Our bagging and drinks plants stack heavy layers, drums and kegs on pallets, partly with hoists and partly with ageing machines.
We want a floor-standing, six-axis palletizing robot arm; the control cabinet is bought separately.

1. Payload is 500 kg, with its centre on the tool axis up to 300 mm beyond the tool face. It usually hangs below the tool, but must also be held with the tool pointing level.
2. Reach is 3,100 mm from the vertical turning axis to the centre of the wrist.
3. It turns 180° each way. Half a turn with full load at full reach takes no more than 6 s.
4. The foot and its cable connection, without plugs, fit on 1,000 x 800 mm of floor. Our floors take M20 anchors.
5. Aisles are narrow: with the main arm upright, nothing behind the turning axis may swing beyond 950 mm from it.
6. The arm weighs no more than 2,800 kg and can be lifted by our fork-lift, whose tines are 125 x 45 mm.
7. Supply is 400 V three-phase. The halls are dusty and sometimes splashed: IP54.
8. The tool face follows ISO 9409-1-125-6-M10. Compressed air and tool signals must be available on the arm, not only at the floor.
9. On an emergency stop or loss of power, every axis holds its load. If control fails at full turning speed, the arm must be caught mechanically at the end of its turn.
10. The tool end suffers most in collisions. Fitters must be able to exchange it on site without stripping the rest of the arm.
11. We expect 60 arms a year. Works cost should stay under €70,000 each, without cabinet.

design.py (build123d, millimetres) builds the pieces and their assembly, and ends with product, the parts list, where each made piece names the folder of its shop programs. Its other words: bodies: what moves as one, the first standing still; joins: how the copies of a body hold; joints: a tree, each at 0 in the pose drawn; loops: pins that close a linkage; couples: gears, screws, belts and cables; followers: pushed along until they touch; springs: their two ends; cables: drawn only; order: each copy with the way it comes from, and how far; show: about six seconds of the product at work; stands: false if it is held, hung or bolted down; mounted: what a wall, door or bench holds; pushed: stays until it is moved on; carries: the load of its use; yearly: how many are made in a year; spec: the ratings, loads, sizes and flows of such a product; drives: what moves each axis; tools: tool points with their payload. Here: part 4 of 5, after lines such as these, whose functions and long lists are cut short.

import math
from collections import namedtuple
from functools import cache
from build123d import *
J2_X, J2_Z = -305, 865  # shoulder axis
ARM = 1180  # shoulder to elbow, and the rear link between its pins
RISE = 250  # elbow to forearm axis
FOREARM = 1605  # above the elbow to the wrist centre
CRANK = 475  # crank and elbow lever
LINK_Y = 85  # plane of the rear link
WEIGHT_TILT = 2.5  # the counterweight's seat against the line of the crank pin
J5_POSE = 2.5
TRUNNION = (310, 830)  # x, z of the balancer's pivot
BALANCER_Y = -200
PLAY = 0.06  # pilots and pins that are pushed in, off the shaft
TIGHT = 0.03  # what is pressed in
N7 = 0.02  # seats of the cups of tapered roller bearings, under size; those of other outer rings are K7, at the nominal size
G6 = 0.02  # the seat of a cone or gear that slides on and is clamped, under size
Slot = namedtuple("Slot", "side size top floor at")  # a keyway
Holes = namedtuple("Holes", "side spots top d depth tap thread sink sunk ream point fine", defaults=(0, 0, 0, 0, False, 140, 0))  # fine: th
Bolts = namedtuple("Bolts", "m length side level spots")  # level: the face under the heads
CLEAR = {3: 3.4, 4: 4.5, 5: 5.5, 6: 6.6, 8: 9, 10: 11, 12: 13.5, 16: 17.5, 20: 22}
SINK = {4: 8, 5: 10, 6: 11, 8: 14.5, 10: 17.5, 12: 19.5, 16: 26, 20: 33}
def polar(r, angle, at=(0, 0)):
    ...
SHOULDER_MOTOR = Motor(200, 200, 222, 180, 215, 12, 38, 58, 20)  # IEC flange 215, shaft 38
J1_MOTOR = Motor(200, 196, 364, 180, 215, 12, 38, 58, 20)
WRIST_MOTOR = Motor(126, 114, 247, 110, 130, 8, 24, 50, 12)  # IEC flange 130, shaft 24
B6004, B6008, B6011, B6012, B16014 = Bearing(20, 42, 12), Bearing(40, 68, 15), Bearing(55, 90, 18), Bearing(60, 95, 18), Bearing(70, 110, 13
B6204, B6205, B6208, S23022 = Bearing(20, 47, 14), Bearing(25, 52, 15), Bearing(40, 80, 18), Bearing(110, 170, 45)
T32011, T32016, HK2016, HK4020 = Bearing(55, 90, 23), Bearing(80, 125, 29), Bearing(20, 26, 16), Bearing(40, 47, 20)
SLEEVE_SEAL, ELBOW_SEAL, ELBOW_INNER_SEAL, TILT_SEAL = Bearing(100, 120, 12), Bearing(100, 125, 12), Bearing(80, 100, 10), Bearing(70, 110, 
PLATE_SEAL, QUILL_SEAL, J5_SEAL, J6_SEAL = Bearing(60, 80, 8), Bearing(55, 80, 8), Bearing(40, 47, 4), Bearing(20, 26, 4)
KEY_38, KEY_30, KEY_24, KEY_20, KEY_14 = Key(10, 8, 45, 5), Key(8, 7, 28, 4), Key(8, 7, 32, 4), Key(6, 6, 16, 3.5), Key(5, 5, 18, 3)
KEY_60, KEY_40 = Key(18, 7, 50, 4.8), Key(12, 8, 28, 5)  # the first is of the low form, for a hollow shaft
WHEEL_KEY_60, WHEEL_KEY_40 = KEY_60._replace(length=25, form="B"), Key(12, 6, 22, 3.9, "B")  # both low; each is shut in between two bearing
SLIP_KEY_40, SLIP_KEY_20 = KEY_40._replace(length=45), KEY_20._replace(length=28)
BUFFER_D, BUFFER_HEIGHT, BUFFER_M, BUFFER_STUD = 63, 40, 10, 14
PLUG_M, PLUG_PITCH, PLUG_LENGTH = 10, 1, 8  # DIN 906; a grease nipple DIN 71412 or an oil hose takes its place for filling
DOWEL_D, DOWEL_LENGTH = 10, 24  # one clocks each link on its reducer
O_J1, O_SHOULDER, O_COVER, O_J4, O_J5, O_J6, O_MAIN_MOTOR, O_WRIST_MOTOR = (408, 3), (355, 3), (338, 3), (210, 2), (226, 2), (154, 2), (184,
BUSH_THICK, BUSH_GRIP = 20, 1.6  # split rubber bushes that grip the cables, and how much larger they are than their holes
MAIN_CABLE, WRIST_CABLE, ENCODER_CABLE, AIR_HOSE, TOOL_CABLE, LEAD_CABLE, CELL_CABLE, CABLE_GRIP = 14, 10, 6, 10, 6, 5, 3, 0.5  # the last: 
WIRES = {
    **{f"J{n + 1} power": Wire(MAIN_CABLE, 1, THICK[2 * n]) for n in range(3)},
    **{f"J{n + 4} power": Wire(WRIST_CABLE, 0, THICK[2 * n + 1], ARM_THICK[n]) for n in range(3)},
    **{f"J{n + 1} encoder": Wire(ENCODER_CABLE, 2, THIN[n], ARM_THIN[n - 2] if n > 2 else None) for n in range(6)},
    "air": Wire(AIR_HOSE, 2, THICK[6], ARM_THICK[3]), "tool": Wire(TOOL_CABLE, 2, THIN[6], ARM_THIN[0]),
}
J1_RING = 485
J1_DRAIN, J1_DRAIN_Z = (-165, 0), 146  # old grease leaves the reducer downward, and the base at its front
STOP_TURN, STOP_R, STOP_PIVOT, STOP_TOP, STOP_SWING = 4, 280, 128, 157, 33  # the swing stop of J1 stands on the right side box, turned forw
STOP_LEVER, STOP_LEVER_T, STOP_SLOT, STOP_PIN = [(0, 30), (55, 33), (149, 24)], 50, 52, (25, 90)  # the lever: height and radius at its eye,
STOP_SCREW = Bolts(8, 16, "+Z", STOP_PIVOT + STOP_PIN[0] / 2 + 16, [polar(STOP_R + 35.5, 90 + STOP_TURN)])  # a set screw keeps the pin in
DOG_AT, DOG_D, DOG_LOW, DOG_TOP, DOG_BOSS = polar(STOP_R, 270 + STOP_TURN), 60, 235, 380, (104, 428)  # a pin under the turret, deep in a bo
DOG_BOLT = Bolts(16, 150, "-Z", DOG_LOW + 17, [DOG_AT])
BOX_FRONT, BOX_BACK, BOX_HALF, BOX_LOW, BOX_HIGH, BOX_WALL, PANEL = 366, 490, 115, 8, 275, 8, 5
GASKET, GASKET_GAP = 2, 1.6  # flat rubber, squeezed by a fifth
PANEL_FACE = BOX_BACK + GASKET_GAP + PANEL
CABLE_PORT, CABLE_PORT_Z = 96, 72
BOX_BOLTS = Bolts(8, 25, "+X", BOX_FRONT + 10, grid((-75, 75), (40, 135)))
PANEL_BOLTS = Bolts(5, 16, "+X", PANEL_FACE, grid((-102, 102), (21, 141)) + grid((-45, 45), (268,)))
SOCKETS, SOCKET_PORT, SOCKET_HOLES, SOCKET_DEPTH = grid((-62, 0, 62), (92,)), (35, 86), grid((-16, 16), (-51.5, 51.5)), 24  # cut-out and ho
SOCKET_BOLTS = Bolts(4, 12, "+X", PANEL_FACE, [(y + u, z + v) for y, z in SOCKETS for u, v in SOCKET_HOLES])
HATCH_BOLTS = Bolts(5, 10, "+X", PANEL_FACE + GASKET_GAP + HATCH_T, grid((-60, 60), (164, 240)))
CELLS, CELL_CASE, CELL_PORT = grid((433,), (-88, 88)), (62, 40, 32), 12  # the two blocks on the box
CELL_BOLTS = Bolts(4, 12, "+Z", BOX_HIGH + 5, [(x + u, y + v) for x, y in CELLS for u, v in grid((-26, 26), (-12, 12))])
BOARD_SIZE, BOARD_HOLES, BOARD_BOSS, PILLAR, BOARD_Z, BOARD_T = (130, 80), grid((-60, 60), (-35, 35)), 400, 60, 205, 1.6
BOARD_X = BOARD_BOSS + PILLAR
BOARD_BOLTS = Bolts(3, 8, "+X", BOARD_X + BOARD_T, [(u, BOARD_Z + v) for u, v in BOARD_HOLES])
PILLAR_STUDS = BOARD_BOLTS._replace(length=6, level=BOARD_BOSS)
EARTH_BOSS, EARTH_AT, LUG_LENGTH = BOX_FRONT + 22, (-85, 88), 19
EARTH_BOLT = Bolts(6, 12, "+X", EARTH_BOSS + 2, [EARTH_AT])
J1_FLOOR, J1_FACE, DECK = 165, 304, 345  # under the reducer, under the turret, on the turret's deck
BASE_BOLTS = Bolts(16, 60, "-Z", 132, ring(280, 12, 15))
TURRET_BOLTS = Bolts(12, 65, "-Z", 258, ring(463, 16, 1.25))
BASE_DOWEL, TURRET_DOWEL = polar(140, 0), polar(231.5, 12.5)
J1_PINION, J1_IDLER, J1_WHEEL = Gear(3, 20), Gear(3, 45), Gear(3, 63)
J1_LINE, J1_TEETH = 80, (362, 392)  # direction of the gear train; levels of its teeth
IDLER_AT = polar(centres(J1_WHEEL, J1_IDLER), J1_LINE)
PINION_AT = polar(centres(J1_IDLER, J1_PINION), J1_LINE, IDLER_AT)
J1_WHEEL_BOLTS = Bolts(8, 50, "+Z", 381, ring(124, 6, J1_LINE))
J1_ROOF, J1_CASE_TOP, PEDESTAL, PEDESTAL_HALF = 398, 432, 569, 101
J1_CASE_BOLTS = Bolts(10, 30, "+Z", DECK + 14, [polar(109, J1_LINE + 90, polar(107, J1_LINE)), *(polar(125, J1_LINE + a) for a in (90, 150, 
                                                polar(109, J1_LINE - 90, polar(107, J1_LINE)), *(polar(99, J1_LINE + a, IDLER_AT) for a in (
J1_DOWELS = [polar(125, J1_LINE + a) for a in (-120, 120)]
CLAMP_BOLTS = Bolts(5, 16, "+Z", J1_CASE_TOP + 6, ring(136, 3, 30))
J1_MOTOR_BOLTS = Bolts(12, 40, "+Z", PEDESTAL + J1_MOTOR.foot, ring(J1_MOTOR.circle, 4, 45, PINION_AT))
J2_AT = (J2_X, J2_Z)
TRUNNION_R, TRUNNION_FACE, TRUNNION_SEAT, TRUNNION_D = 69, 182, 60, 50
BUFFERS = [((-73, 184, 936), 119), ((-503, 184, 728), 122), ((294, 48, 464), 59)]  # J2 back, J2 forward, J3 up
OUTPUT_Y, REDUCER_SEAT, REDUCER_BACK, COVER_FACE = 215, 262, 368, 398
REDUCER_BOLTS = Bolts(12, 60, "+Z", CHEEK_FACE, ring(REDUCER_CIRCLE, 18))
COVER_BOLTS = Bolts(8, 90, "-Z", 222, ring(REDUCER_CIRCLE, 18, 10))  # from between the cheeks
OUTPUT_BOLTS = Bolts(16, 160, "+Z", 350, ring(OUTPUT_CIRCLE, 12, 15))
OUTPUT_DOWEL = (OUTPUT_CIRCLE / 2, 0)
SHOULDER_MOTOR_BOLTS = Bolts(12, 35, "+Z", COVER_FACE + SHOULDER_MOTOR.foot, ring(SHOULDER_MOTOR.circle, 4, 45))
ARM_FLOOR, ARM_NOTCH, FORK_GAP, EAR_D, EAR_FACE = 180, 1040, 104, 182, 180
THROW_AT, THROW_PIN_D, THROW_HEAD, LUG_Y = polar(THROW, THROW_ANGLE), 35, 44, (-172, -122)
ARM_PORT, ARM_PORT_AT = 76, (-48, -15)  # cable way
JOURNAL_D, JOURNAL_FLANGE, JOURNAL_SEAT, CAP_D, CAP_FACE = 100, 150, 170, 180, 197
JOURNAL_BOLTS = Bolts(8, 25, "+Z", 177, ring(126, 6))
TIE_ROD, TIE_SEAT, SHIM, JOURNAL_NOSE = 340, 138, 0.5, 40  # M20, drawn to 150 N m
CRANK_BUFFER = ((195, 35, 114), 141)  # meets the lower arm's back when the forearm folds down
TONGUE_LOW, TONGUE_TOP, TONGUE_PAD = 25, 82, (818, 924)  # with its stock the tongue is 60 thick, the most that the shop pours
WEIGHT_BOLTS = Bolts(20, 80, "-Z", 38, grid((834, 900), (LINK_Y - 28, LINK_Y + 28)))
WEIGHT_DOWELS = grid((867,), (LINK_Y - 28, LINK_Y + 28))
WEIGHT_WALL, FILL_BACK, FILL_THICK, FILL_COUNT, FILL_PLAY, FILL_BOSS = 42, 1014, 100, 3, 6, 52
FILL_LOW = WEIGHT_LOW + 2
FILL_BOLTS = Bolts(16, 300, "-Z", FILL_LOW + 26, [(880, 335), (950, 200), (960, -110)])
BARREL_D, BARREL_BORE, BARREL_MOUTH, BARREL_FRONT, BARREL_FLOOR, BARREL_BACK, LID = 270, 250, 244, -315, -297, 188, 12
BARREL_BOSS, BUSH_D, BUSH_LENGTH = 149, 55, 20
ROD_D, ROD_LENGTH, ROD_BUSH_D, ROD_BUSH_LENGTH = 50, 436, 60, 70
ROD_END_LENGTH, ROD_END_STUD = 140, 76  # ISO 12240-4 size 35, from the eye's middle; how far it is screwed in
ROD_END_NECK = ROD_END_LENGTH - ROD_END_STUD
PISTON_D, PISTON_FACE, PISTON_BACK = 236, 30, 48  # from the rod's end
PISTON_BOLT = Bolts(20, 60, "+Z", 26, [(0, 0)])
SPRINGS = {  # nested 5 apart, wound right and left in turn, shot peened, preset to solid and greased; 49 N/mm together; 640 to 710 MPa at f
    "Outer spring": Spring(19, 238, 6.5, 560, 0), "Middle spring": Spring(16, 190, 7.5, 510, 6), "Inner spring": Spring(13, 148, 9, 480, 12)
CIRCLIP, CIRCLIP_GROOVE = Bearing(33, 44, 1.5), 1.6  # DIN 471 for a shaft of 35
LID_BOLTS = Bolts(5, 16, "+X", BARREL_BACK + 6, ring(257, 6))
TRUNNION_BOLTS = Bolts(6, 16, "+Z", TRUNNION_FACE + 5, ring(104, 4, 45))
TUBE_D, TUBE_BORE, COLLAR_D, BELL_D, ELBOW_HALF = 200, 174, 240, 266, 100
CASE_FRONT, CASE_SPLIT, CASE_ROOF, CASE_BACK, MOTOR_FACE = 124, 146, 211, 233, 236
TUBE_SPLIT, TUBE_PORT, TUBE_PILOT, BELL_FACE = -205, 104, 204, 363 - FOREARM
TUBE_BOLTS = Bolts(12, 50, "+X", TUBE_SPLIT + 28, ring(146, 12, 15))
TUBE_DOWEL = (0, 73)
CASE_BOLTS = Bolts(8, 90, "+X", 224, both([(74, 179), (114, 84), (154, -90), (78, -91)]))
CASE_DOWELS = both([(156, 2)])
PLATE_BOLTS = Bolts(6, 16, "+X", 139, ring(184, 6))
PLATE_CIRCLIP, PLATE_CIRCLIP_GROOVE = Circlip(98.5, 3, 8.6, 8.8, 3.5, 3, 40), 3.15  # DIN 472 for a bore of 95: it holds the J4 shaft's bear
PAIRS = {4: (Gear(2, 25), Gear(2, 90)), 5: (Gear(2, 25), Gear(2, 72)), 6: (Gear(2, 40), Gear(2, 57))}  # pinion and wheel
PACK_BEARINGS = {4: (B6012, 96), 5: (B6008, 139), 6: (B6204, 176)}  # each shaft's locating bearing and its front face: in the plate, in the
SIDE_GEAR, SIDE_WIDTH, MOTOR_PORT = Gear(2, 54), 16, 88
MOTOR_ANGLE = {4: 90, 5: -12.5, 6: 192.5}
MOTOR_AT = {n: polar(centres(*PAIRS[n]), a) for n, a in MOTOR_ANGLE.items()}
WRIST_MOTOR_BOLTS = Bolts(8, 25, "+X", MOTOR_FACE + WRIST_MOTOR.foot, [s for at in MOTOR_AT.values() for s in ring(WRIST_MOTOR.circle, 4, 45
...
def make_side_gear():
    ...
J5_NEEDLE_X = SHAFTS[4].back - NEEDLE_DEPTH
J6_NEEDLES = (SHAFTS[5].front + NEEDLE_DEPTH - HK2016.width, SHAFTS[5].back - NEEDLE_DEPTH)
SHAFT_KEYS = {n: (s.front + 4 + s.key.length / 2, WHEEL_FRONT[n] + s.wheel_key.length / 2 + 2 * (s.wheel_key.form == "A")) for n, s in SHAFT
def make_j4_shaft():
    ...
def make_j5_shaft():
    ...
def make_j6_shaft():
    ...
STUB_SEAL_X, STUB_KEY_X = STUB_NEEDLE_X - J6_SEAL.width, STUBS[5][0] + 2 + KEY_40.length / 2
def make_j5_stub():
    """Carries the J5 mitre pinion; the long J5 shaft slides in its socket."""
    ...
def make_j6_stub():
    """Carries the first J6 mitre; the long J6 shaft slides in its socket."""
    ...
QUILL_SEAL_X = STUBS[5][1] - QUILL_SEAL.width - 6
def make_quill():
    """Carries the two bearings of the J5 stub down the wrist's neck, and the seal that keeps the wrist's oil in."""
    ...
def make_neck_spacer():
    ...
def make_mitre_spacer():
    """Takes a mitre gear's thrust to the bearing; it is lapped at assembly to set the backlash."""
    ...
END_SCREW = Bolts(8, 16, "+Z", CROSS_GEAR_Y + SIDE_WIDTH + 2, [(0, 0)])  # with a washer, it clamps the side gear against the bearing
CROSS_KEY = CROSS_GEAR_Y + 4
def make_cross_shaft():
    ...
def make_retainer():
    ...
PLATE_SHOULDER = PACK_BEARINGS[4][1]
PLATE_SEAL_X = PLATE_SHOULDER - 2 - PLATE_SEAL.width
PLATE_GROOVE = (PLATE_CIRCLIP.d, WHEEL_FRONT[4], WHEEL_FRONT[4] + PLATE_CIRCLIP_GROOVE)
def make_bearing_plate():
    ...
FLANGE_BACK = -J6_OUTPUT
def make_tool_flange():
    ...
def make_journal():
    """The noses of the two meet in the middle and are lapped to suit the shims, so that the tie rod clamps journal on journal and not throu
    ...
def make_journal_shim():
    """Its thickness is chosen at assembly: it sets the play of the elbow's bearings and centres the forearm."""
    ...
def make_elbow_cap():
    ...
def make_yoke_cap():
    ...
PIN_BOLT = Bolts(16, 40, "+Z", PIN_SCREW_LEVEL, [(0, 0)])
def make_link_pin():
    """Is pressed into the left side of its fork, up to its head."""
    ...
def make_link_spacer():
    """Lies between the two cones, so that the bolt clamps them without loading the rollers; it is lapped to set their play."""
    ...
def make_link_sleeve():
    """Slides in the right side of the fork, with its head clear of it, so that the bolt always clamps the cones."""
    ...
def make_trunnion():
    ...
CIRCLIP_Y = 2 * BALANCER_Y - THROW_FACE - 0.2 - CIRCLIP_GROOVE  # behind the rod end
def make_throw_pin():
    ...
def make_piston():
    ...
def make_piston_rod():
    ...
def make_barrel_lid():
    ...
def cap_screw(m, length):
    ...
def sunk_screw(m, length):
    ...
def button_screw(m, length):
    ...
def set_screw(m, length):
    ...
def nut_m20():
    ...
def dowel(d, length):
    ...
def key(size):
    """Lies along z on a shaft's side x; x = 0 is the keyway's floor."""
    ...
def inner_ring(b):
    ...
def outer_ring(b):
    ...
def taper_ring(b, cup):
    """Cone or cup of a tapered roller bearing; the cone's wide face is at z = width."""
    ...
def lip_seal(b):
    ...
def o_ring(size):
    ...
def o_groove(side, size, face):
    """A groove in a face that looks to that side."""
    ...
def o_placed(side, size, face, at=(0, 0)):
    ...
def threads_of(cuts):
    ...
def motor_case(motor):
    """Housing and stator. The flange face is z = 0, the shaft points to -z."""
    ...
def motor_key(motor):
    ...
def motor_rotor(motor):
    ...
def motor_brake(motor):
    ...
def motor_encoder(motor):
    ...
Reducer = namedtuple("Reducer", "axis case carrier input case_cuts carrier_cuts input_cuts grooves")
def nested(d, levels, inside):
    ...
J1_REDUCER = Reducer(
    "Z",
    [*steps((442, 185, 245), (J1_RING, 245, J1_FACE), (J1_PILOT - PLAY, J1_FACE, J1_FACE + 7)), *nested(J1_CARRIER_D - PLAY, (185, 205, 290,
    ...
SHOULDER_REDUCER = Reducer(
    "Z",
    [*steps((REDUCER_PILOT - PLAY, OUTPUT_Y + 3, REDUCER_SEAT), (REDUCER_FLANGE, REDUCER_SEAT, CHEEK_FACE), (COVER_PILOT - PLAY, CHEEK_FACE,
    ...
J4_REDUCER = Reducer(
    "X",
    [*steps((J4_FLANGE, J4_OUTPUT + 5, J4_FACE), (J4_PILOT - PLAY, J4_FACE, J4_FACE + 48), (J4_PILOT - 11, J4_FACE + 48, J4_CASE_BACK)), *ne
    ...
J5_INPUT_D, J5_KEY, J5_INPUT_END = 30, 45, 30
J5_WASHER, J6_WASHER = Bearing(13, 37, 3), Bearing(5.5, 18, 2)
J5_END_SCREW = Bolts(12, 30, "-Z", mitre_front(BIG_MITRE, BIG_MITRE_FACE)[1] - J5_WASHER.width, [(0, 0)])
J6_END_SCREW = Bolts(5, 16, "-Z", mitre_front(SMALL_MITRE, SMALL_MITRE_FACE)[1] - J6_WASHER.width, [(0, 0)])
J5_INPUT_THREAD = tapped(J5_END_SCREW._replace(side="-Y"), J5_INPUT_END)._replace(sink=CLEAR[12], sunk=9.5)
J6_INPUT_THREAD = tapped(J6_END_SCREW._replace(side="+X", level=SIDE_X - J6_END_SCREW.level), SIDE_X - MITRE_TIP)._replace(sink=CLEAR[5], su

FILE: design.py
J5_REDUCER = Reducer(
    "Y",
    [*steps((J5_PILOT - PLAY, 60, J5_FACE), (J5_DISC, J5_FACE, 118), (J5_PILOT, 118, J5_OUTPUT - 6)), *nested(J5_CARRIER_D, (60, 70, 144, J5_OUTPUT - 6), False)],
    [*nested(J5_CARRIER_D, (61, 70, 144, J5_OUTPUT), True), *steps((90, J5_OUTPUT, J5_OUTPUT - 5), (0, J5_OUTPUT - 5, 140.1)), *nested(40, (61, 75, 125, 140.1), False)],
    [*steps((J5_INPUT_D - G6, J5_INPUT_END, 60)), *nested(40, (60, 75, 125, 140), True), (0, 140), (0, J5_INPUT_END)],
    [passed(J5_CASE_BOLTS, 118, J5_FACE)], [tapped(J5_OUTPUT_BOLTS, J5_OUTPUT), dowelled("+Y", [J5_DOWEL], J5_OUTPUT)],
    [Slot("+X", (KEY_30.length, KEY_30.width), J5_INPUT_D / 2 + 1, J5_INPUT_D / 2 - KEY_30.sunk, (J5_KEY, 0)), J5_INPUT_THREAD], [("-Y", O_J5, J5_FACE)])
J6_REDUCER = Reducer(
    "X",
    [*steps((J6_PILOT - PLAY, -159, NOSE_FACE), (J6_FLANGE, NOSE_FACE, J6_OUTPUT + 2)), *nested(128, (-159, -168, -205, J6_OUTPUT + 2), False)],
    [*nested(128, (-160, -168, -205, J6_OUTPUT), True), *steps((60, J6_OUTPUT, J6_OUTPUT + 5), (0, J6_OUTPUT + 5, -205.1)), *nested(30, (-160, -172, -192, -205.1), False)],
    [*steps((MITRE_BORE - G6, SIDE_X - MITRE_TIP, SIDE_X - MITRE_BACK), (27, SIDE_X - MITRE_BACK, -159)), *nested(30, (-159, -172, -192, -205), True), (0, -205), (0, SIDE_X - MITRE_TIP)],
    [passed(J6_CASE_BOLTS, J6_OUTPUT + 2, NOSE_FACE)], [tapped(on_side(FLANGE_BOLTS, "-X"), J6_OUTPUT), dowelled("-X", [FLANGE_DOWEL], J6_OUTPUT + 5)],
    [Slot("+Y", (KEY_14.length, KEY_14.width), MITRE_BORE / 2 + 1, MITRE_BORE / 2 - KEY_14.sunk, (SIDE_X - MITRE_KEY, 0)), J6_INPUT_THREAD], [("+X", O_J6, NOSE_FACE)])


def reducer_parts(reducer):
    """Case, carrier and input."""
    parts = []
    for profile, cuts in zip(reducer[1:4], reducer[4:7]):
        with BuildPart() as part:
            spun(reducer.axis, profile)
            machine(cuts)
            for groove in reducer.grooves if profile is reducer.case else ():
                o_groove(*groove)
        parts.append(part.part)
    return parts


def mitre(gear, face, inside, hub, keyway, land=()):
    """A straight mitre gear whose cone has its apex at the origin; one tooth stands on x. inside: its ground bores, from the back."""
    cone = gear.module * gear.teeth / math.sqrt(2)
    at = lambda height, inward=0: mitre_point(gear, height, inward)
    step, side = 360 / gear.teeth, flank(gear, gear.teeth * math.sqrt(2))
    root, tip = -1.25 * gear.module, gear.module
    seen = [(at(r - cone)[0] / at(r - cone)[1], a * math.sqrt(2)) for r, a in side[::2] + side[-1:]]
    gap = [*(polar(r, a) for r, a in seen), polar(1.1 * seen[-1][0], step / 2), *(polar(r, step - a) for r, a in seen[::-1])]
    with BuildPart(mode=Mode.PRIVATE) as room:
        loft([sheet("Z", z) * outline([(u * z, v * z) for u, v in gap]).face() for z in (0.4 * cone, 0.85 * cone)], ruled=True)
    with BuildPart() as wheel_:
        front, back = mitre_front(gear, face), at(root - 2.5)
        spun("Z", [front, at(tip, face), at(tip), back, (hub[0] / 2, back[1]), (hub[0] / 2, hub[1]), *steps(*land, *inside), (inside[-1][0] / 2, front[1])])
        add([room.part.moved(Rot(0, 0, step * k)) for k in range(gear.teeth)], mode=CUT)
        cut_keyway(*keyway)
    return wheel_.part


def j5_mitre_pinion():
    """Holds the bearing that carries the first J6 mitre."""
    front, shoulder = STUBS[5][0], MITRE_BACK + B6004.width
    inside = ((SHAFTS[5].seat - N7, NECK_BEARING_X, front), (35, front, shoulder), (B6004.outside - N7, shoulder, MITRE_BACK), (B6004.outside + 1, MITRE_BACK))
    return mitre(BIG_MITRE, BIG_MITRE_FACE, inside, (58, NECK_BEARING_X - 1), (KEY_40, SHAFTS[5].seat, front + 1, NECK_BEARING_X + 1), [(52, NECK_BEARING_X - 1, NECK_BEARING_X)])


def j5_mitre_wheel():
    return mitre(BIG_MITRE, BIG_MITRE_FACE, ((J5_INPUT_D, 60),), (52, 60), (KEY_30, J5_INPUT_D, 20, 61))


def j6_mitre():
    return mitre(SMALL_MITRE, SMALL_MITRE_FACE, ((MITRE_BORE, MITRE_BACK),), (32, MITRE_BACK - 1), (KEY_14, MITRE_BORE, 10, MITRE_BACK + 1), [(26, MITRE_BACK - 1, MITRE_BACK)])


def rod_end_head():
    """About the eye, with the shank along x."""
    with BuildPart() as head:
        disc("Y", 82, -10.5, 10.5)
        disc("X", 36, 34, ROD_END_NECK + ROD_END_STUD)
        slab("Z", oblong(0, ROD_END_NECK - 6, 10.5, 20), -30, 30, mode=CUT)
        slab("Z", oblong(0, ROD_END_NECK - 6, -20, -10.5), -30, 30, mode=CUT)
        Sphere(23.55, mode=CUT)
    return head.part


def rod_end_ball():
    with BuildPart() as ball:
        Sphere(23.5)
        spun("Y", bush(THROW_PIN_D, 60, -12.5, 12.5), mode=KEEP)
    return ball.part


@cache
def buffer():
    return turned([(0, -BUFFER_STUD), (BUFFER_M / 2, -BUFFER_STUD), (BUFFER_M / 2, 0), (BUFFER_D / 2, 0), (BUFFER_D / 2, BUFFER_HEIGHT, 10), (0, BUFFER_HEIGHT)])


SOCKET_THREADS = threaded("+Z", SOCKET_HOLES, 0, 4, 8, depth=8)


def harness_socket():
    """Is screwed to the back of the panel, z = 0, and ends flush with its front."""
    u, v = SOCKET_PORT[0] / 2 - 0.5, SOCKET_PORT[1] / 2 - 0.5
    with BuildPart() as socket:
        slab("Z", oblong(-21.5, 21.5, -56.5, 56.5, 4), 0, -10)
        slab("Z", oblong(-u, u, -v, v, 3), -SOCKET_DEPTH, PANEL)
        slab("Z", outline([(2.5 - u, 2.5 - v, 2), (u - 2.5, 2.5 - v, 2), (u - 2.5, v - 2.5, 2), (9 - u, v - 2.5), (2.5 - u, v - 9)]), PANEL, -14, mode=CUT)  # one corner keys the plug
        machine([SOCKET_THREADS])
    return socket.part


def cell_case():
    (length, width, height), (x, y) = CELL_CASE, CELLS[0]
    with BuildPart() as case:
        slab("Z", oblong(-length / 2, length / 2, -width / 2, width / 2, 3), 0, height, edge=1)
        machine([Holes("+Z", [(u - x, v - y) for u, v in CELL_BOLTS.spots[:4]], height, CLEAR[4], height + 1, sink=SINK[4], sunk=height - 5)])
    return case.part


def pillar():
    with BuildPart() as spacer:
        with BuildSketch():
            RegularPolygon(3, 6, major_radius=False)
        extrude(amount=PILLAR)
        disc("Z", 3, 0, -PILLAR_STUDS.length)
        machine([PILLAR_THREAD])
    return spacer.part


PILLAR_THREAD = threaded("+Z", [(0, 0)], PILLAR, 3, 9)


@cache
def cable_bush(hole, length, wires):
    """wires: the place and the diameter of each cable; each has a hole of its own."""
    with BuildPart() as rubber:
        spun("Z", broken(bush(0, hole + BUSH_GRIP, 0, length), 2))
        for at, d in wires:
            disc("Z", d - CABLE_GRIP, 0, length, at, mode=CUT)
    return rubber.part


def bulkhead():
    """Is screwed into a wall whose outside is z = 0."""
    with BuildPart() as fitting:
        spun("Z", broken(steps((OUTLET_M, -ELBOW_WALL, 18), (8, 18, -ELBOW_WALL))))
        with BuildSketch():
            RegularPolygon(11, 6, major_radius=False)
            Circle(OUTLET_M / 2 - 1, mode=CUT)
        extrude(amount=6)
    return fitting.part


def circlip():
    with BuildPart() as clip:
        spun("Z", bush(CIRCLIP.bore, CIRCLIP.outside, 0, CIRCLIP.width))
        slab("Z", wedge(-6, 6), -1, 2, mode=CUT)
    return clip.part


def plate_circlip():
    """It tapers from its back to two lugs with holes for the pliers."""
    d, thick, back, lug, hole, offset, gap = PLATE_CIRCLIP
    with BuildPart() as clip:
        disc("Z", d, 0, thick)
        disc("Z", d - 2 * (back - offset), 0, thick, (offset, 0), mode=CUT)
        slab("Z", wedge(-gap / 2, gap / 2), 0, thick, mode=CUT)
        for way in (-1, 1):
            at = polar((d - lug - 1) / 2, way * gap / 2)
            disc("Z", lug - 1, 0, thick, at)
            disc("Z", hole, 0, thick, at, mode=CUT)
    return clip.part


def cable_lug():
    with BuildPart() as lug:
        slab("Z", belt((0, 0, 6), (0, 10, 2.5)), 0, 1)
        disc("Y", 5, 9, LUG_LENGTH, (0, 2.6))
        disc("Y", 3, 9, LUG_LENGTH, (0, 2.6), mode=CUT)
        disc("Z", 6.4, 0, 1, mode=CUT)
    return lug.part


def fitted(spring):
    return SPRING_ROOM - 2 * spring.step


def coil(spring):
    return turned(bush(spring.outside - 2 * spring.wire, spring.outside, 0, fitted(spring)))


def make_outer_spring():
    return coil(SPRINGS["Outer spring"])


def make_middle_spring():
    return coil(SPRINGS["Middle spring"])


def make_inner_spring():
    return coil(SPRINGS["Inner spring"])


# ================================================================ places
SHOULDER = Pos(J2_X, 0, J2_Z)
CRANK_AT = SHOULDER * Rot(0, WEIGHT_TILT, 0)
FORE = SHOULDER * Pos(0, 0, ARM + RISE)
WRIST = FORE * Pos(-FOREARM, 0, 0)
TILT = WRIST * Rot(0, J5_POSE, 0)
LINK = SHOULDER * Pos(CRANK, LINK_Y, 0)
EYE = Vector(J2_X + THROW_AT[0], BALANCER_Y, J2_Z + THROW_AT[1])
PIVOT = point("Y", BALANCER_Y, TRUNNION)
BALANCER = Pos(PIVOT) * Rot(0, -math.degrees(math.atan2((PIVOT - EYE).Z, (PIVOT - EYE).X)), 0)
ROD_TOP = ROD_END_NECK + ROD_LENGTH - (PIVOT - EYE).length
SPRING_ROOM = round(ROD_TOP + PISTON_FACE - BARREL_FLOOR, 1)
SPRING_PLACES = [BALANCER * toward("+X", BARREL_FLOOR + spring.step) for spring in SPRINGS.values()]
STOP_LEVER_AT = STOP_PLACE * Rot(0, 0, 180 + STOP_SWING)
SIDES = ("-Y", "+Y")
ELBOW = (J2_X, J2_Z + ARM)
LINK_EYES = [LINK * toward("+Y", 0, (0, z)) for z in (0, ARM)]
CHEEKS = [toward(side, 0, J2_AT, 270) for side in SIDES]
EARS = [toward(side, 0, ELBOW) for side in SIDES]
TRUNNIONS = [toward(side, BALANCER_Y, TRUNNION) for side in SIDES]


def meshed(turn, gear, line, other):
    """The turn of the other gear, which lies along line from a gear at that turn."""
    return line + 180 + (180 + (line - turn) * gear.teeth) / other.teeth


IDLER_TURN = meshed(J1_LINE, J1_WHEEL, J1_LINE, J1_IDLER)
PINION_TURN = meshed(IDLER_TURN, J1_IDLER, J1_LINE, J1_PINION)
CROSS_TURN = 180 / SMALL_MITRE.teeth
SIDE_TURN = meshed(CROSS_TURN + J5_POSE, SIDE_GEAR, 180, SIDE_GEAR)
J1_MOTOR_AT, J1_ROTOR_AT = (toward("+Z", PEDESTAL, PINION_AT, turn) for turn in (90, PINION_TURN))
SHOULDER_MOTORS = [cheek * Pos(0, 0, COVER_FACE) for cheek in CHEEKS]  # the left one has its sockets in front, the right one behind
WRIST_MOTORS = [FORE * toward("+X", MOTOR_FACE, at) for at in MOTOR_AT.values()]
WRIST_PINIONS = [FORE * toward("+X", 0, MOTOR_AT[n], meshed(0, large, MOTOR_ANGLE[n], small)) for n, (small, large) in PAIRS.items()]
WRIST_ROTORS = [pinion * Pos(0, 0, MOTOR_FACE) for pinion in WRIST_PINIONS]
ALONG, NECK = FORE * toward("+X"), WRIST * toward("+X")
CROSS_SHAFTS = [WRIST * toward("-Y", turn=CROSS_TURN), TILT * toward("-Y", 0, SIDE_AT, SIDE_TURN)]
RETAINERS = [WRIST * toward("-Y", SIDE_FLOOR), TILT * toward("-Y", SIDE_FLOOR, SIDE_AT)]
J5_INPUT_TURN, J6_INPUT_TURN = 180 / BIG_MITRE.teeth, SIDE_TURN + CROSS_TURN
J5_INPUT, J6_INPUT = WRIST * toward("+Y", turn=J5_INPUT_TURN), TILT * toward("-X", SIDE_X, turn=J6_INPUT_TURN)
FLANGE = TILT * toward("-X")


def screws(bolts, *places, kind=cap_screw):
    return [place * toward(bolts.side, bolts.level, at) * kind(bolts.m, bolts.length) for place in places or [Location()] for at in bolts.spots]


def keyed(place, size, d, middle):
    return place * Pos(d / 2 - size.sunk, 0, middle) * key(size)


def motor_keyed(place, motor):
    size, middle = motor_key(motor)
    return keyed(place, size, motor.shaft, middle)


def up(level):
    return Pos(0, 0, level)


J1_BEARINGS = [toward("+Z", z, at) for z, at in ((DECK - B6205.width, IDLER_AT), (J1_ROOF, IDLER_AT), (DECK - B6205.width, PINION_AT))]
CROSS_BEARING_PLACES = [shaft * up(level) for shaft in CROSS_SHAFTS for level in CROSS_BEARINGS]
LINK_BEARINGS = [LINK * toward(side, sign(side) * LINK_SHOULDER, (0, z)) for z in (0, ARM) for side in SIDES]
PLUGS = [*(toward("+Z", J1_CASE_TOP, at) for at in J1_PLUGS), *(cheek * toward("+Z", COVER_FACE, at) for cheek in CHEEKS for at in COVER_PLUGS),
         *(cheek * toward("-Z", OUTPUT_Y - 5) for cheek in CHEEKS), FORE * toward("-Z", -BELL_D / 2 - 6, BELL_PLUG), *(FORE * toward("-X", ELBOW_PLUG_X, at) for at in ELBOW_PLUGS),
         WRIST * toward("-Y", -105, (J4_DRAIN_X, 0)), BALANCER * toward("+X", BARREL_BACK + LID)]
OIL_PLUGS = [*(FORE * toward("+X", CASE_PLUG_X, at) for at in CASE_PLUGS), *(WRIST * toward(side, sign(side) * NECK_PLUG_Z, NECK_PLUG) for side in ("+Z", "-Z")),
             *(TILT * toward("-Y", SIDE_FACE - SIDE_COVER, at) for at in SIDE_PLUGS)]
CLOCKED = [toward("+Z", J1_FLOOR, BASE_DOWEL), toward("+Z", J1_FACE, TURRET_DOWEL), *(cheek * toward("+Z", OUTPUT_Y, OUTPUT_DOWEL) for cheek in CHEEKS),
           *(CRANK_AT * toward("+Z", TONGUE_TOP, at) for at in WEIGHT_DOWELS), FORE * toward("+X", TUBE_SPLIT + 5, TUBE_DOWEL), WRIST * toward("+X", J4_OUTPUT, J4_DOWEL),
           TILT * toward("+Y", J5_OUTPUT, J5_DOWEL), FLANGE * toward("+Z", FLANGE_BACK - 5, FLANGE_DOWEL)]
BUFFER_PLACES = [*(buffer_place(*seat) for seat in BUFFERS), CRANK_AT * buffer_place(*CRANK_BUFFER)]
BASE_BUSH_X = BOX_FRONT - 2 - BUSH_THICK
J1_BUSHES = [toward("-X", BASE_BUSH_X + BUSH_THICK, (0, CABLE_PORT_Z)), toward("+Z", CLAMP_TOP - BUSH_THICK, turn=90)]
ARM_BUSHES = [SHOULDER * toward("+Z", z, ARM_PORT_AT, 90) for z in (ARM_FLOOR, ARM_NOTCH - BUSH_THICK)]
J1_WIRES = tuple((wire.j1, wire.d) for wire in WIRES.values())
ARM_WIRES = tuple((wire.arm, wire.d) for wire in WIRES.values() if wire.arm)
OUTLET_PLACES = [FORE * toward("+Y", ELBOW_HALF, at) for at in OUTLETS]
THROW_PLACE = SHOULDER * toward("+Y", 0, THROW_AT)

if __name__ == "__main__":
    j1, shoulder, j4, j5, j6 = map(reducer_parts, (J1_REDUCER, SHOULDER_REDUCER, J4_REDUCER, J5_REDUCER, J6_REDUCER))
    journal, cap, pin, sleeve, trunnion, weight_plate = make_journal(), make_elbow_cap(), make_link_pin(), make_link_sleeve(), make_trunnion(), make_weight_plate()
    cross_shaft, side_gear, retainer, small_mitre = make_cross_shaft(), make_side_gear(), make_retainer(), j6_mitre()
    spacer, socket, nut, washer = make_link_spacer(), harness_socket(), nut_m20(), turned(bush(21, 37, 0, 3))
    cell, post, shim, mitre_spacer, end_washer = cell_case(), pillar(), make_journal_shim(), make_mitre_spacer(), turned(bush(8.4, 24, 0, 2))
    needle = turned(bush(HK2016.bore + 0.06, HK2016.outside, 0, HK2016.width))
    trunnion_bush = turned(bush(TRUNNION_D + 0.03, BUSH_D + TIGHT, BARREL_BOSS - BUSH_LENGTH, BARREL_BOSS))
    assembly = Compound(children=[
        # base
        Location() * make_base(),  # Base-1
        Location() * make_cable_sleeve(),  # Cable sleeve-1
        *screws(BASE_BOLTS),  # Base bolt
        *[place * up(-DOWEL_LENGTH / 2) * dowel(DOWEL_D, DOWEL_LENGTH) for place in CLOCKED],  # Clocking dowel
        STOP_LEVER_AT * up(-STOP_LEVER_T / 2) * make_stop_lever(),  # Stop lever-1
        STOP_PLACE * up(-STOP_HALF) * dowel(*STOP_PIN),  # Stop pin-1
        *screws(STOP_SCREW, kind=set_screw),  # Stop pin screw
        Location() * make_connector_box(),  # Connector box-1
        *screws(BOX_BOLTS),  # Box screw
        toward("+X", BOX_BACK - (GASKET - GASKET_GAP) / 2) * make_panel_gasket(),  # Panel gasket-1
        toward("+X", PANEL_FACE - PANEL) * make_box_panel(),  # Box panel-1
        *screws(PANEL_BOLTS, kind=button_screw),  # Panel screw
        *[toward("+X", PANEL_FACE - PANEL, at) * socket for at in SOCKETS],  # Harness socket
        *screws(SOCKET_BOLTS, kind=button_screw),  # Socket screw
        toward("+X", PANEL_FACE - (GASKET - GASKET_GAP) / 2) * make_hatch_gasket(),  # Hatch gasket-1
        toward("+X", PANEL_FACE + GASKET_GAP) * make_hatch(),  # Hatch-1
        *screws(HATCH_BOLTS, kind=button_screw),  # Hatch screw
        *[toward("+Z", BOX_HIGH, at) * cell for at in CELLS],  # Backup cell
        *screws(CELL_BOLTS),  # Cell screw
        *[toward("+X", BOARD_BOSS, at) * post for at in BOARD_BOLTS.spots],  # Board pillar
        toward("+X", BOARD_X, (0, BOARD_Z)) * make_service_board(),  # Service board-1
        *screws(BOARD_BOLTS),  # Board screw
        toward("+X", EARTH_BOSS, EARTH_AT) * cable_lug(),  # Earth lug-1
        toward("+X", EARTH_BOSS + 1, EARTH_AT) * turned(bush(6.4, 11, 0, 1)),  # Earth lock washer-1

        *screws(EARTH_BOLT),  # Earth screw
        # J1
        Location() * j1[0],  # J1 reducer case-1
        Location() * j1[1],  # J1 reducer carrier-1
        Location() * j1[2],  # J1 reducer input-1
        o_placed("+Z", O_J1, J1_FACE) * o_ring(O_J1),  # J1 O-ring-1
        Location() * make_turret(),  # Turret-1
        *screws(TURRET_BOLTS),  # Turret bolt
        toward("+Z", 0, DOG_AT) * make_stop_dog(),  # Stop dog-1
        *screws(DOG_BOLT),  # Dog bolt
        Rot(0, 0, J1_LINE) * make_centre_gear(),  # Centre gear-1
        *screws(J1_WHEEL_BOLTS),  # Centre gear screw
        toward("+Z", 0, IDLER_AT, IDLER_TURN) * make_idler(),  # Idler-1
        toward("+Z", 0, PINION_AT, PINION_TURN) * make_j1_pinion(),  # J1 pinion-1
        *[place * inner_ring(B6205) for place in J1_BEARINGS],  # J1 gear bearing inner
        *[place * outer_ring(B6205) for place in J1_BEARINGS],  # J1 gear bearing outer
        toward("+Z", PINION_BEARING_Z, PINION_AT) * inner_ring(B6011),  # Pinion bearing inner-1
        toward("+Z", PINION_BEARING_Z, PINION_AT) * outer_ring(B6011),  # Pinion bearing outer-1
        Location() * make_j1_gear_case(),  # J1 gear case-1
        *screws(J1_CASE_BOLTS),  # J1 case screw
        *[toward("+Z", DECK - 12, at) * dowel(8, 24) for at in J1_DOWELS],  # Case dowel
        up(J1_CASE_TOP - SLEEVE_SEAL.width) * lip_seal(SLEEVE_SEAL),  # Sleeve seal-1
        Location() * make_cable_clamp(),  # Cable clamp-1
        *screws(CLAMP_BOLTS),  # Clamp screw
        *[place * cable_bush(CABLE_PORT, BUSH_THICK, J1_WIRES) for place in J1_BUSHES],  # J1 cable bush
        J1_MOTOR_AT * motor_case(J1_MOTOR),  # J1 motor-1
        J1_ROTOR_AT * motor_rotor(J1_MOTOR),  # J1 rotor-1
        J1_MOTOR_AT * motor_brake(J1_MOTOR),  # J1 brake-1
        J1_MOTOR_AT * motor_encoder(J1_MOTOR),  # J1 encoder-1
        motor_keyed(J1_ROTOR_AT, J1_MOTOR),  # Main motor key-1
        J1_MOTOR_AT * o_placed("-Z", O_MAIN_MOTOR, 0) * o_ring(O_MAIN_MOTOR),  # Main motor O-ring-1
        *screws(J1_MOTOR_BOLTS),  # J1 motor screw
        *[place * buffer() for place in BUFFER_PLACES],  # Buffer
        *[place * set_screw(PLUG_M, PLUG_LENGTH) for place in PLUGS],  # Grease plug
        *[place * set_screw(PLUG_M, PLUG_LENGTH) for place in OIL_PLUGS],  # Oil plug
        toward("-X", -J1_RING / 2, (0, J1_DRAIN_Z)) * set_screw(PLUG_M, PLUG_LENGTH),  # Drain plug-1
        # J2 on the left, J3 on the right
        *[cheek * shoulder[0] for cheek in CHEEKS],  # Shoulder reducer case
        *[cheek * shoulder[1] for cheek in CHEEKS],  # Shoulder reducer carrier
        *[cheek * shoulder[2] for cheek in CHEEKS],  # Shoulder reducer input
        *[cheek * o_placed(*SHOULDER_REDUCER.grooves[0]) * o_ring(O_SHOULDER) for cheek in CHEEKS],  # Shoulder O-ring
        *[cheek * o_placed(*SHOULDER_REDUCER.grooves[1]) * o_ring(O_COVER) for cheek in CHEEKS],  # Cover O-ring
        *screws(REDUCER_BOLTS, *CHEEKS),  # Reducer bolt
        *screws(OUTPUT_BOLTS, *CHEEKS),  # Output bolt
        CHEEKS[0] * make_left_cover(),  # Left cover-1
        CHEEKS[1] * make_right_cover(),  # Right cover-1
        *[screw for side, cheek in zip(SIDES, CHEEKS) for screw in screws(COVER_BOLTS._replace(spots=cover_spots(side)), cheek)],  # Cover screw
        *[place * motor_case(SHOULDER_MOTOR) for place in SHOULDER_MOTORS],  # Shoulder motor
        *[place * motor_rotor(SHOULDER_MOTOR) for place in SHOULDER_MOTORS],  # Shoulder rotor
        *[place * motor_brake(SHOULDER_MOTOR) for place in SHOULDER_MOTORS],  # Shoulder brake
        *[place * motor_encoder(SHOULDER_MOTOR) for place in SHOULDER_MOTORS],  # Shoulder encoder
        *[motor_keyed(place, SHOULDER_MOTOR) for place in SHOULDER_MOTORS],  # Main motor key
        *[place * o_placed("-Z", O_MAIN_MOTOR, 0) * o_ring(O_MAIN_MOTOR) for place in SHOULDER_MOTORS],  # Main motor O-ring
        *screws(SHOULDER_MOTOR_BOLTS, *CHEEKS),  # Shoulder motor screw
        SHOULDER * make_lower_arm(),  # Lower arm-1
        *[place * cable_bush(ARM_PORT, BUSH_THICK, ARM_WIRES) for place in ARM_BUSHES],  # Arm cable bush
        CRANK_AT * make_crank(),  # Crank-1
        toward("+Y", CRANK_SHOULDER - S23022.width, J2_AT) * inner_ring(S23022),  # Crank bearing inner-1
        toward("+Y", CRANK_SHOULDER - S23022.width, J2_AT) * outer_ring(S23022),  # Crank bearing outer-1
        CRANK_AT * make_counterweight(),  # Counterweight-1
        *[CRANK_AT * up(FILL_LOW + k * FILL_THICK) * weight_plate for k in range(FILL_COUNT)],  # Weight plate
        *screws(FILL_BOLTS, CRANK_AT),  # Weight plate bolt
        *screws(WEIGHT_BOLTS, CRANK_AT),  # Weight bolt
        # rear link
        LINK * make_rear_link(),  # Rear link-1
        *[place * taper_ring(T32011, False) for place in LINK_BEARINGS],  # Link bearing cone
        *[place * taper_ring(T32011, True) for place in LINK_BEARINGS],  # Link bearing cup
        *[eye * pin for eye in LINK_EYES],  # Link pin
        *[eye * spacer for eye in LINK_EYES],  # Link spacer
        *[eye * sleeve for eye in LINK_EYES],  # Link sleeve
        *screws(PIN_BOLT, *LINK_EYES),  # Link pin bolt
        # balancer
        BALANCER * make_barrel(),  # Barrel-1
        BALANCER * toward("+X") * make_barrel_lid(),  # Barrel lid-1
        *screws(LID_BOLTS, BALANCER),  # Lid screw
        BALANCER * toward("+X", BARREL_FRONT) * turned(bush(ROD_D + 0.08, ROD_BUSH_D + TIGHT, 0, ROD_BUSH_LENGTH)),  # Rod bush-1
        *[place * trunnion_bush for place in TRUNNIONS],  # Trunnion bush
        *[place * trunnion for place in TRUNNIONS],  # Trunnion
        *screws(TRUNNION_BOLTS, *TRUNNIONS),  # Trunnion screw
        SPRING_PLACES[0] * make_outer_spring(),  # Outer spring-1
        SPRING_PLACES[1] * make_middle_spring(),  # Middle spring-1
        SPRING_PLACES[2] * make_inner_spring(),  # Inner spring-1
        BALANCER * toward("+X", ROD_TOP) * make_piston_rod(),  # Piston rod-1
        BALANCER * toward("+X", ROD_TOP) * make_piston(),  # Piston-1
        *screws(PISTON_BOLT, BALANCER * toward("+X", ROD_TOP)),  # Piston bolt
        BALANCER * Pos(-(PIVOT - EYE).length, 0, 0) * rod_end_head(),  # Rod end-1
        Pos(EYE) * rod_end_ball(),  # Rod end ball-1
        THROW_PLACE * make_throw_pin(),  # Throw pin-1
        THROW_PLACE * up(CIRCLIP_Y) * circlip(),  # Circlip-1
        # elbow
        FORE * make_elbow_housing(),  # Elbow housing-1
        *[ear * up(ELBOW_BEARING_Y) * taper_ring(T32016, False) for ear in EARS],  # Elbow bearing cone
        *[ear * up(ELBOW_BEARING_Y) * taper_ring(T32016, True) for ear in EARS],  # Elbow bearing cup
        *[ear * up(ELBOW_HALF - ELBOW_SEAL.width) * lip_seal(ELBOW_SEAL) for ear in EARS],  # Elbow seal
        FORE * toward("+X", ELBOW_BUSH[0], ELBOW_EXIT) * cable_bush(ELBOW_PORT, ELBOW_BUSH[1] - ELBOW_BUSH[0], ARM_WIRES[:-2]),  # Elbow cable bush-1
        *[ear * toward("-Z", ELBOW_SEAL_Y + ELBOW_INNER_SEAL.width) * lip_seal(ELBOW_INNER_SEAL) for ear in EARS],  # Elbow inner seal
        OUTLET_PLACES[0] * bulkhead(),  # Air outlet-1
        OUTLET_PLACES[1] * bulkhead(),  # Tool socket-1
        *[ear * up(JOURNAL_SEAT) * shim for ear in EARS],  # Journal shim
        *[ear * journal for ear in EARS],  # Journal
        *screws(JOURNAL_BOLTS, *EARS),  # Journal screw
        EARS[1] * up(TIE_ROD / 2) * turned(bush(0, 20, -TIE_ROD, 0)),  # Tie rod-1
        *[ear * up(TIE_SEAT) * washer for ear in EARS],  # Tie washer
        *[ear * up(TIE_SEAT + 3) * nut for ear in EARS],  # Tie nut
        *[ear * cap for ear in EARS],  # Elbow cap
        # forearm and the wrist's drives
        FORE * make_forearm_tube(),  # Forearm tube-1
        *screws(TUBE_BOLTS, FORE),  # Tube bolt
        ALONG * make_bearing_plate(),  # Bearing plate-1
        *screws(PLATE_BOLTS, FORE),  # Plate screw
        ALONG * up(PLATE_SHOULDER) * inner_ring(B6012),  # J4 shaft bearing inner-1
        ALONG * up(PLATE_SHOULDER) * outer_ring(B6012),  # J4 shaft bearing outer-1
        ALONG * up(PLATE_GROOVE[1]) * plate_circlip(),  # Plate circlip-1
        ALONG * toward("-Z", PLATE_SEAL_X + PLATE_SEAL.width) * lip_seal(PLATE_SEAL),  # Plate seal-1
        ALONG * up(PACK_BEARINGS[5][1]) * inner_ring(B6008),  # J5 shaft bearing inner-1
        ALONG * up(PACK_BEARINGS[5][1]) * outer_ring(B6008),  # J5 shaft bearing outer-1
        ALONG * up(PACK_BEARINGS[6][1]) * inner_ring(B6204),  # J6 shaft bearing inner-1
        ALONG * up(PACK_BEARINGS[6][1]) * outer_ring(B6204),  # J6 shaft bearing outer-1
        ALONG * up(J5_NEEDLE_X) * turned(bush(HK4020.bore + 0.08, HK4020.outside, 0, HK4020.width)),  # Needle bearing-1
        ALONG * toward("-Z", J5_NEEDLE_X + HK4020.width + J5_SEAL.width) * lip_seal(J5_SEAL),  # J5 shaft seal-1
        *[place * needle for place in (*(ALONG * up(x) for x in J6_NEEDLES), NECK * up(STUB_NEEDLE_X))],  # J6 needle bearing
        *[place * lip_seal(J6_SEAL) for place in (ALONG * toward("-Z", J6_NEEDLES[1] + HK2016.width + J6_SEAL.width), NECK * up(STUB_SEAL_X))],  # J6 shaft seal
        ALONG * make_j4_shaft(),  # J4 shaft-1
        ALONG * make_j5_shaft(),  # J5 shaft-1
        ALONG * make_j6_shaft(),  # J6 shaft-1
        keyed(ALONG, KEY_60, 60, SHAFT_KEYS[4][0]),  # J4 key-1
        keyed(ALONG, WHEEL_KEY_60, 60, SHAFT_KEYS[4][1]),  # J4 wheel key-1
        keyed(ALONG, SLIP_KEY_40, 40, SHAFT_KEYS[5][0]),  # J5 slip key-1
        keyed(ALONG, WHEEL_KEY_40, 40, SHAFT_KEYS[5][1]),  # J5 wheel key-1
        keyed(ALONG, SLIP_KEY_20, 20, SHAFT_KEYS[6][0]),  # J6 slip key-1
        keyed(ALONG, KEY_20, 20, SHAFT_KEYS[6][1]),  # J6 key-1
        ALONG * make_j4_wheel(),  # J4 wheel-1
        ALONG * make_j5_wheel(),  # J5 wheel-1
        ALONG * make_j6_wheel(),  # J6 wheel-1
        FORE * make_wrist_gear_case(),  # Wrist gear case-1
        *screws(CASE_BOLTS, FORE),  # Gear case screw
        *[FORE * toward("+X", CASE_SPLIT - 12, at) * dowel(8, 24) for at in CASE_DOWELS],  # Case dowel
        WRIST_PINIONS[0] * make_j4_pinion(),  # J4 pinion-1
        WRIST_PINIONS[1] * make_j5_pinion(),  # J5 pinion-1
        WRIST_PINIONS[2] * make_j6_pinion(),  # J6 pinion-1
        *screws(PINION_BOLT, *WRIST_PINIONS),  # Pinion screw
        *[place * motor_case(WRIST_MOTOR) for place in WRIST_MOTORS],  # Wrist motor
        *[place * motor_rotor(WRIST_MOTOR) for place in WRIST_ROTORS],  # Wrist rotor
        *[place * motor_brake(WRIST_MOTOR) for place in WRIST_MOTORS],  # Wrist brake
        *[place * motor_encoder(WRIST_MOTOR) for place in WRIST_MOTORS],  # Wrist encoder
        *[motor_keyed(place, WRIST_MOTOR) for place in WRIST_ROTORS],  # Wrist motor key
        *[place * o_placed("-Z", O_WRIST_MOTOR, 0) * o_ring(O_WRIST_MOTOR) for place in WRIST_MOTORS],  # Wrist motor O-ring
        *screws(WRIST_MOTOR_BOLTS, FORE),  # Wrist motor screw
        # J4
        WRIST * j4[0],  # J4 reducer case-1
        WRIST * j4[1],  # J4 reducer carrier-1
        WRIST * j4[2],  # J4 reducer input-1
        WRIST * o_placed(*J4_REDUCER.grooves[0]) * o_ring(O_J4),  # J4 O-ring-1
        *screws(J4_CASE_BOLTS, WRIST),  # J4 case bolt
        *screws(J4_OUTPUT_BOLTS, WRIST),  # J4 output bolt
        WRIST * make_wrist_body(),  # Wrist body-1
        NECK * make_quill(),  # Quill-1
        *[NECK * up(x) * inner_ring(B6208) for x in NECK_BEARINGS],  # Neck bearing inner
        *[NECK * up(x) * outer_ring(B6208) for x in NECK_BEARINGS],  # Neck bearing outer
        NECK * make_neck_spacer(),  # Neck spacer-1
        NECK * up(QUILL_SEAL_X) * lip_seal(QUILL_SEAL),  # Quill seal-1
        # J5
        NECK * make_j5_stub(),  # J5 stub-1
        keyed(NECK, KEY_40, 40, STUB_KEY_X),  # J5 key-1
        NECK * j5_mitre_pinion(),  # J5 mitre pinion-1
        J5_INPUT * j5_mitre_wheel(),  # J5 mitre wheel-1
        keyed(J5_INPUT, KEY_30, J5_INPUT_D, J5_KEY),  # J5 input key-1
        J5_INPUT * up(J5_END_SCREW.level) * turned(bush(J5_WASHER.bore, J5_WASHER.outside, 0, J5_WASHER.width)),  # J5 input washer-1
        *screws(J5_END_SCREW, J5_INPUT),  # J5 input screw
        WRIST * j5[0],  # J5 reducer case-1
        TILT * j5[1],  # J5 reducer carrier-1
        WRIST * Rot(0, -J5_INPUT_TURN, 0) * j5[2],  # J5 reducer input-1
        WRIST * o_placed(*J5_REDUCER.grooves[0]) * o_ring(O_J5),  # J5 O-ring-1
        *screws(J5_CASE_BOLTS, WRIST),  # J5 case bolt
        TILT * make_yoke(),  # Yoke-1
        *screws(J5_OUTPUT_BOLTS, TILT),  # J5 output bolt
        TILT * toward("+Y") * make_yoke_cap(),  # Yoke cap-1
        *screws(YOKE_BOLTS, TILT),  # Yoke bolt
        *[TILT * toward("+Y", YOKE_FOOT - 13, at) * dowel(10, 24) for at in YOKE_DOWELS],  # Yoke dowel
        TILT * make_tilt_housing(),  # Tilt housing-1
        WRIST * toward("+Y", SIDE_FLOOR) * inner_ring(B16014),  # Tilt bearing inner-1
        WRIST * toward("+Y", SIDE_FLOOR) * outer_ring(B16014),  # Tilt bearing outer-1
        WRIST * toward("+Y", SIDE_FLOOR + B16014.width) * lip_seal(TILT_SEAL),  # Tilt seal-1
        # J6
        NECK * make_j6_stub(),  # J6 stub-1
        NECK * up(MITRE_BACK) * inner_ring(B6004),  # Pilot bearing inner-1
        NECK * up(MITRE_BACK) * outer_ring(B6004),  # Pilot bearing outer-1
        *[place * small_mitre for place in (NECK, *CROSS_SHAFTS, J6_INPUT)],  # J6 mitre
        *[place * cross_shaft for place in CROSS_SHAFTS],  # Cross shaft
        *[place * mitre_spacer for place in CROSS_SHAFTS],  # Mitre spacer
        *[keyed(place, KEY_20, 20, CROSS_KEY) for place in CROSS_SHAFTS],  # J6 key
        *[keyed(place, KEY_14, MITRE_BORE, MITRE_KEY) for place in (NECK, *CROSS_SHAFTS, J6_INPUT)],  # Mitre key
        *[place * inner_ring(B6204) for place in CROSS_BEARING_PLACES],  # Cross bearing inner
        *[place * outer_ring(B6204) for place in CROSS_BEARING_PLACES],  # Cross bearing outer
        *[place * retainer for place in RETAINERS],  # Retainer
        *screws(Bolts(4, 12, "+Z", RETAINER, RETAINER_SPOTS), *RETAINERS, kind=sunk_screw),  # Retainer screw
        *[place * side_gear for place in CROSS_SHAFTS],  # Side gear
        *[place * up(END_SCREW.level - 2) * end_washer for place in CROSS_SHAFTS],  # End washer
        *screws(END_SCREW, *CROSS_SHAFTS, kind=button_screw),  # End screw
        TILT * toward("-Y", SIDE_FACE) * make_side_cover(),  # Side cover-1
        *screws(SIDE_BOLTS, TILT, kind=sunk_screw),  # Side cover screw
        TILT * j6[0],  # J6 reducer case-1
        TILT * j6[1],  # J6 reducer carrier-1
        TILT * Rot(J6_INPUT_TURN, 0, 0) * j6[2],  # J6 reducer input-1
        J6_INPUT * up(J6_END_SCREW.level) * turned(bush(J6_WASHER.bore, J6_WASHER.outside, 0, J6_WASHER.width)),  # J6 input washer-1
        *screws(J6_END_SCREW, J6_INPUT),  # J6 input screw
        TILT * o_placed(*J6_REDUCER.grooves[0]) * o_ring(O_J6),  # J6 O-ring-1
        *screws(J6_CASE_BOLTS, TILT),  # J6 case bolt
        FLANGE * make_tool_flange(),  # Tool flange-1
        *screws(FLANGE_BOLTS, FLANGE),  # Flange bolt
    ])


# ================================================================ product
YELLOW, BLACK, STEEL, DARK = "#fcc511 paint", "#161616 paint", "steel", "blackened steel"
IRON, CASE_STEEL, ALLOY = "ductile iron", "case-hardening steel 16MnCr5", "alloy steel 42CrMo4"

MADE = {
    (IRON, BLACK): ["Base", "Barrel"],
    (IRON, YELLOW): ["Turret", "J1 gear case", "Left cover", "Right cover", "Lower arm", "Crank", "Elbow housing", "Forearm tube", "Wrist body", "Tilt housing", "Yoke"],
    ("cast iron", YELLOW): ["Counterweight"],
    ("aluminium A356", BLACK): ["Connector box"],
    ("aluminium A356", YELLOW): ["Wrist gear case"],
    ("aluminium 6061-T6", YELLOW): ["Yoke cap", "Side cover"],
    ("aluminium 6061-T6", "aluminium"): ["Bearing plate", "Cable clamp"],
    ("mild steel S235", BLACK): ["Box panel", "Hatch", "Barrel lid"],
    ("mild steel S235", YELLOW): ["Elbow cap", "Weight plate"],
    ("steel DC01", STEEL): ["Journal shim"],
    ("rubber NBR", "black rubber"): ["Panel gasket", "Hatch gasket"],
    ("mild steel S235", STEEL): ["Cable sleeve", "Quill", "Retainer"],
    ("steel C45", DARK): ["Piston", "Link spacer", "Neck spacer", "Mitre spacer"],
    ("steel C45", YELLOW): ["Trunnion", "Link sleeve", "Tool flange"],
    (ALLOY, YELLOW): ["Link pin", "Rear link"],  # the link is quenched and tempered; stretched out with 500 kg it pulls 80 kN
    (ALLOY, STEEL): ["Journal", "Throw pin", "Cross shaft", "J4 shaft", "J6 shaft"],
    ("hardened shaft steel", "chrome"): ["Piston rod"],
    (CASE_STEEL, STEEL): ["Centre gear", "Idler", "J1 pinion", "J4 pinion", "J5 pinion", "J6 pinion", "J4 wheel", "J5 wheel", "J6 wheel", "Side gear", "J5 shaft", "J5 stub", "J6 stub"],
    ("spring steel", BLACK): list(SPRINGS),
    ("FR4", "green plastic"): ["Service board"],
    ("structural steel S355", BLACK): ["Stop lever"],
    (ALLOY, DARK): ["Stop dog"],
}
pieces = {name: {"folder": name.lower().replace(" ", "_"), "material": material, "finish": finish} for (material, finish), names in MADE.items() for name in names}

# Cap screws are of class 12.9; those outside are painted with the robot. All screws, and the rod end, are set with thread locker,
# and mitre gears and the bearing rings in milled seats, but for the idler's upper one, with retaining compound.
# J1 to J4 reducers and the elbow run in grease. The wrist gear case (1 l) and the wrist with its J5 and J6 reducers (1.2 l) are each filled with gear oil ISO VG 150.
# Joint faces of gear rooms that have no O-ring, and the plugs, are put together with anaerobic sealant
CAP_SCREWS = {
    DARK: {"Base bolt": BASE_BOLTS, "Box screw": BOX_BOLTS, "Cell screw": CELL_BOLTS, "Clamp screw": CLAMP_BOLTS, "Board screw": BOARD_BOLTS, "Earth screw": EARTH_BOLT, "Turret bolt": TURRET_BOLTS,
           "Centre gear screw": J1_WHEEL_BOLTS, "J1 motor screw": J1_MOTOR_BOLTS, "Output bolt": OUTPUT_BOLTS, "Reducer bolt": REDUCER_BOLTS, "Shoulder motor screw": SHOULDER_MOTOR_BOLTS, "Weight bolt": WEIGHT_BOLTS, "Weight plate bolt": FILL_BOLTS,
           "Lid screw": LID_BOLTS, "Piston bolt": PISTON_BOLT, "Journal screw": JOURNAL_BOLTS, "Tube bolt": TUBE_BOLTS, "Plate screw": PLATE_BOLTS,
           "Wrist motor screw": WRIST_MOTOR_BOLTS, "J4 output bolt": J4_OUTPUT_BOLTS, "Flange bolt": FLANGE_BOLTS, "Dog bolt": DOG_BOLT, "Pinion screw": PINION_BOLT,
           "J5 input screw": J5_END_SCREW, "J6 input screw": J6_END_SCREW},
    YELLOW: {"J1 case screw": J1_CASE_BOLTS, "Cover screw": COVER_BOLTS, "Link pin bolt": PIN_BOLT, "Trunnion screw": TRUNNION_BOLTS, "Gear case screw": CASE_BOLTS, "J4 case bolt": J4_CASE_BOLTS,
             "J5 case bolt": J5_CASE_BOLTS, "J5 output bolt": J5_OUTPUT_BOLTS, "Yoke bolt": YOKE_BOLTS, "J6 case bolt": J6_CASE_BOLTS},
}
pieces |= {name: {"bought": f"ISO4762 M{b.m}x{b.length}", "finish": finish} for finish, group in CAP_SCREWS.items() for name, b in group.items()}
pieces |= {name: {"bought": f"ORING {bore}x{cord}", "material": "rubber NBR"} for name, (bore, cord) in {
    "J1 O-ring": O_J1, "Shoulder O-ring": O_SHOULDER, "Cover O-ring": O_COVER, "J4 O-ring": O_J4, "J5 O-ring": O_J5, "J6 O-ring": O_J6, "Main motor O-ring": O_MAIN_MOTOR, "Wrist motor O-ring": O_WRIST_MOTOR}.items()}
pieces |= {name: {"bought": f"parallel key DIN 6885 {k.form} {k.width}x{k.height}x{k.length}", "material": "steel C45", "finish": STEEL} for name, k in {
    "Main motor key": KEY_38, "Wrist motor key": KEY_24, "J4 key": KEY_60, "J4 wheel key": WHEEL_KEY_60, "J5 key": KEY_40, "J5 wheel key": WHEEL_KEY_40, "J5 input key": KEY_30, "J6 key": KEY_20,
    "J5 slip key": SLIP_KEY_40, "J6 slip key": SLIP_KEY_20, "Mitre key": KEY_14}.items()}


def unit(bought, parts, finish=STEEL, material="steel C45"):
    """The parts of one bought unit, with their grams."""
    return {name: {"bought": bought, "material": material, "finish": finish, "grams": grams} for name, grams in parts.items()}


def bearing(name, bought, grams, rings=("inner", "outer")):
    return unit(bought, {f"{name} {rings[0]}": round(0.4 * grams), f"{name} {rings[1]}": round(0.6 * grams)}, material="bearing steel 100Cr6")


def servo(name, rating, kilograms):
    parts = unit(f"AC servo motor {rating}, with 24 V spring brake, thermistor and multi-turn absolute encoder",
                 {f"{name} {part}": 1000 * kg for part, kg in zip(("motor", "rotor", "brake", "encoder"), kilograms)}, "#141414 paint")
    parts[f"{name} rotor"]["finish"], parts[f"{name} brake"]["finish"] = STEEL, "zinc steel"
    return parts


def reducer(name, rating, spec, kilograms, finish):
    parts = unit(f"cycloidal reducer {rating}, with main bearings and output seal", {f"{name} reducer {part}": 1000 * kg for part, kg in zip(("case", "carrier", "input"), kilograms)}, DARK)
    for part, cuts in zip(parts.values(), spec[4:7]):
        part["threads"] = threads_of(cuts)
    parts[f"{name} reducer case"]["finish"] = finish
    return parts


J1_RATIO, SHOULDER_RATIO, J4_RATIO, J5_RATIO, J6_RATIO = 47, 273, 73, 91, 75
pieces |= {
    **servo("J1", "7.5 kW 400 V, 48 N m at 1500 rpm, 119 N m peak, 3000 rpm at most", (36, 13, 5, 1)),
    **servo("Shoulder", "10 kW 400 V, 48 N m at 2000 rpm, 119 N m peak, 4000 rpm at most", (29, 10, 5, 1)),
    **servo("Wrist", "4.5 kW 400 V, 14.3 N m at 3000 rpm, 40 N m peak, 5000 rpm at most", (9, 3, 1.2, 0.3)),
    **reducer("J1", f"hollow, with grease outlet, {J1_RATIO}:1, 4900 N m, 12000 N m peak, 34000 N m tilting", J1_REDUCER, (52, 96, 8), BLACK),
    **reducer("Shoulder", f"with grease outlet, {SHOULDER_RATIO}:1, 9800 N m at 15 rpm, 24000 N m peak, 15000 N m tilting", SHOULDER_REDUCER, (42, 66, 2), DARK),
    **reducer("J4", f"hollow, sealed, with grease inlet and outlet, {J4_RATIO}:1, 2800 N m, 7000 N m peak, 7000 N m tilting", J4_REDUCER, (12, 19, 3), YELLOW),
    **reducer("J5", f"{J5_RATIO}:1, 2800 N m, 7000 N m peak, 7000 N m tilting", J5_REDUCER, (9, 22, 1), YELLOW),
    **reducer("J6", f"{J6_RATIO}:1, 800 N m, 2000 N m peak, 2100 N m tilting", J6_REDUCER, (3.6, 5.6, 0.4), YELLOW),
    **bearing("J1 gear bearing", "ball bearing 6205 C3, 25x52x15", 130),
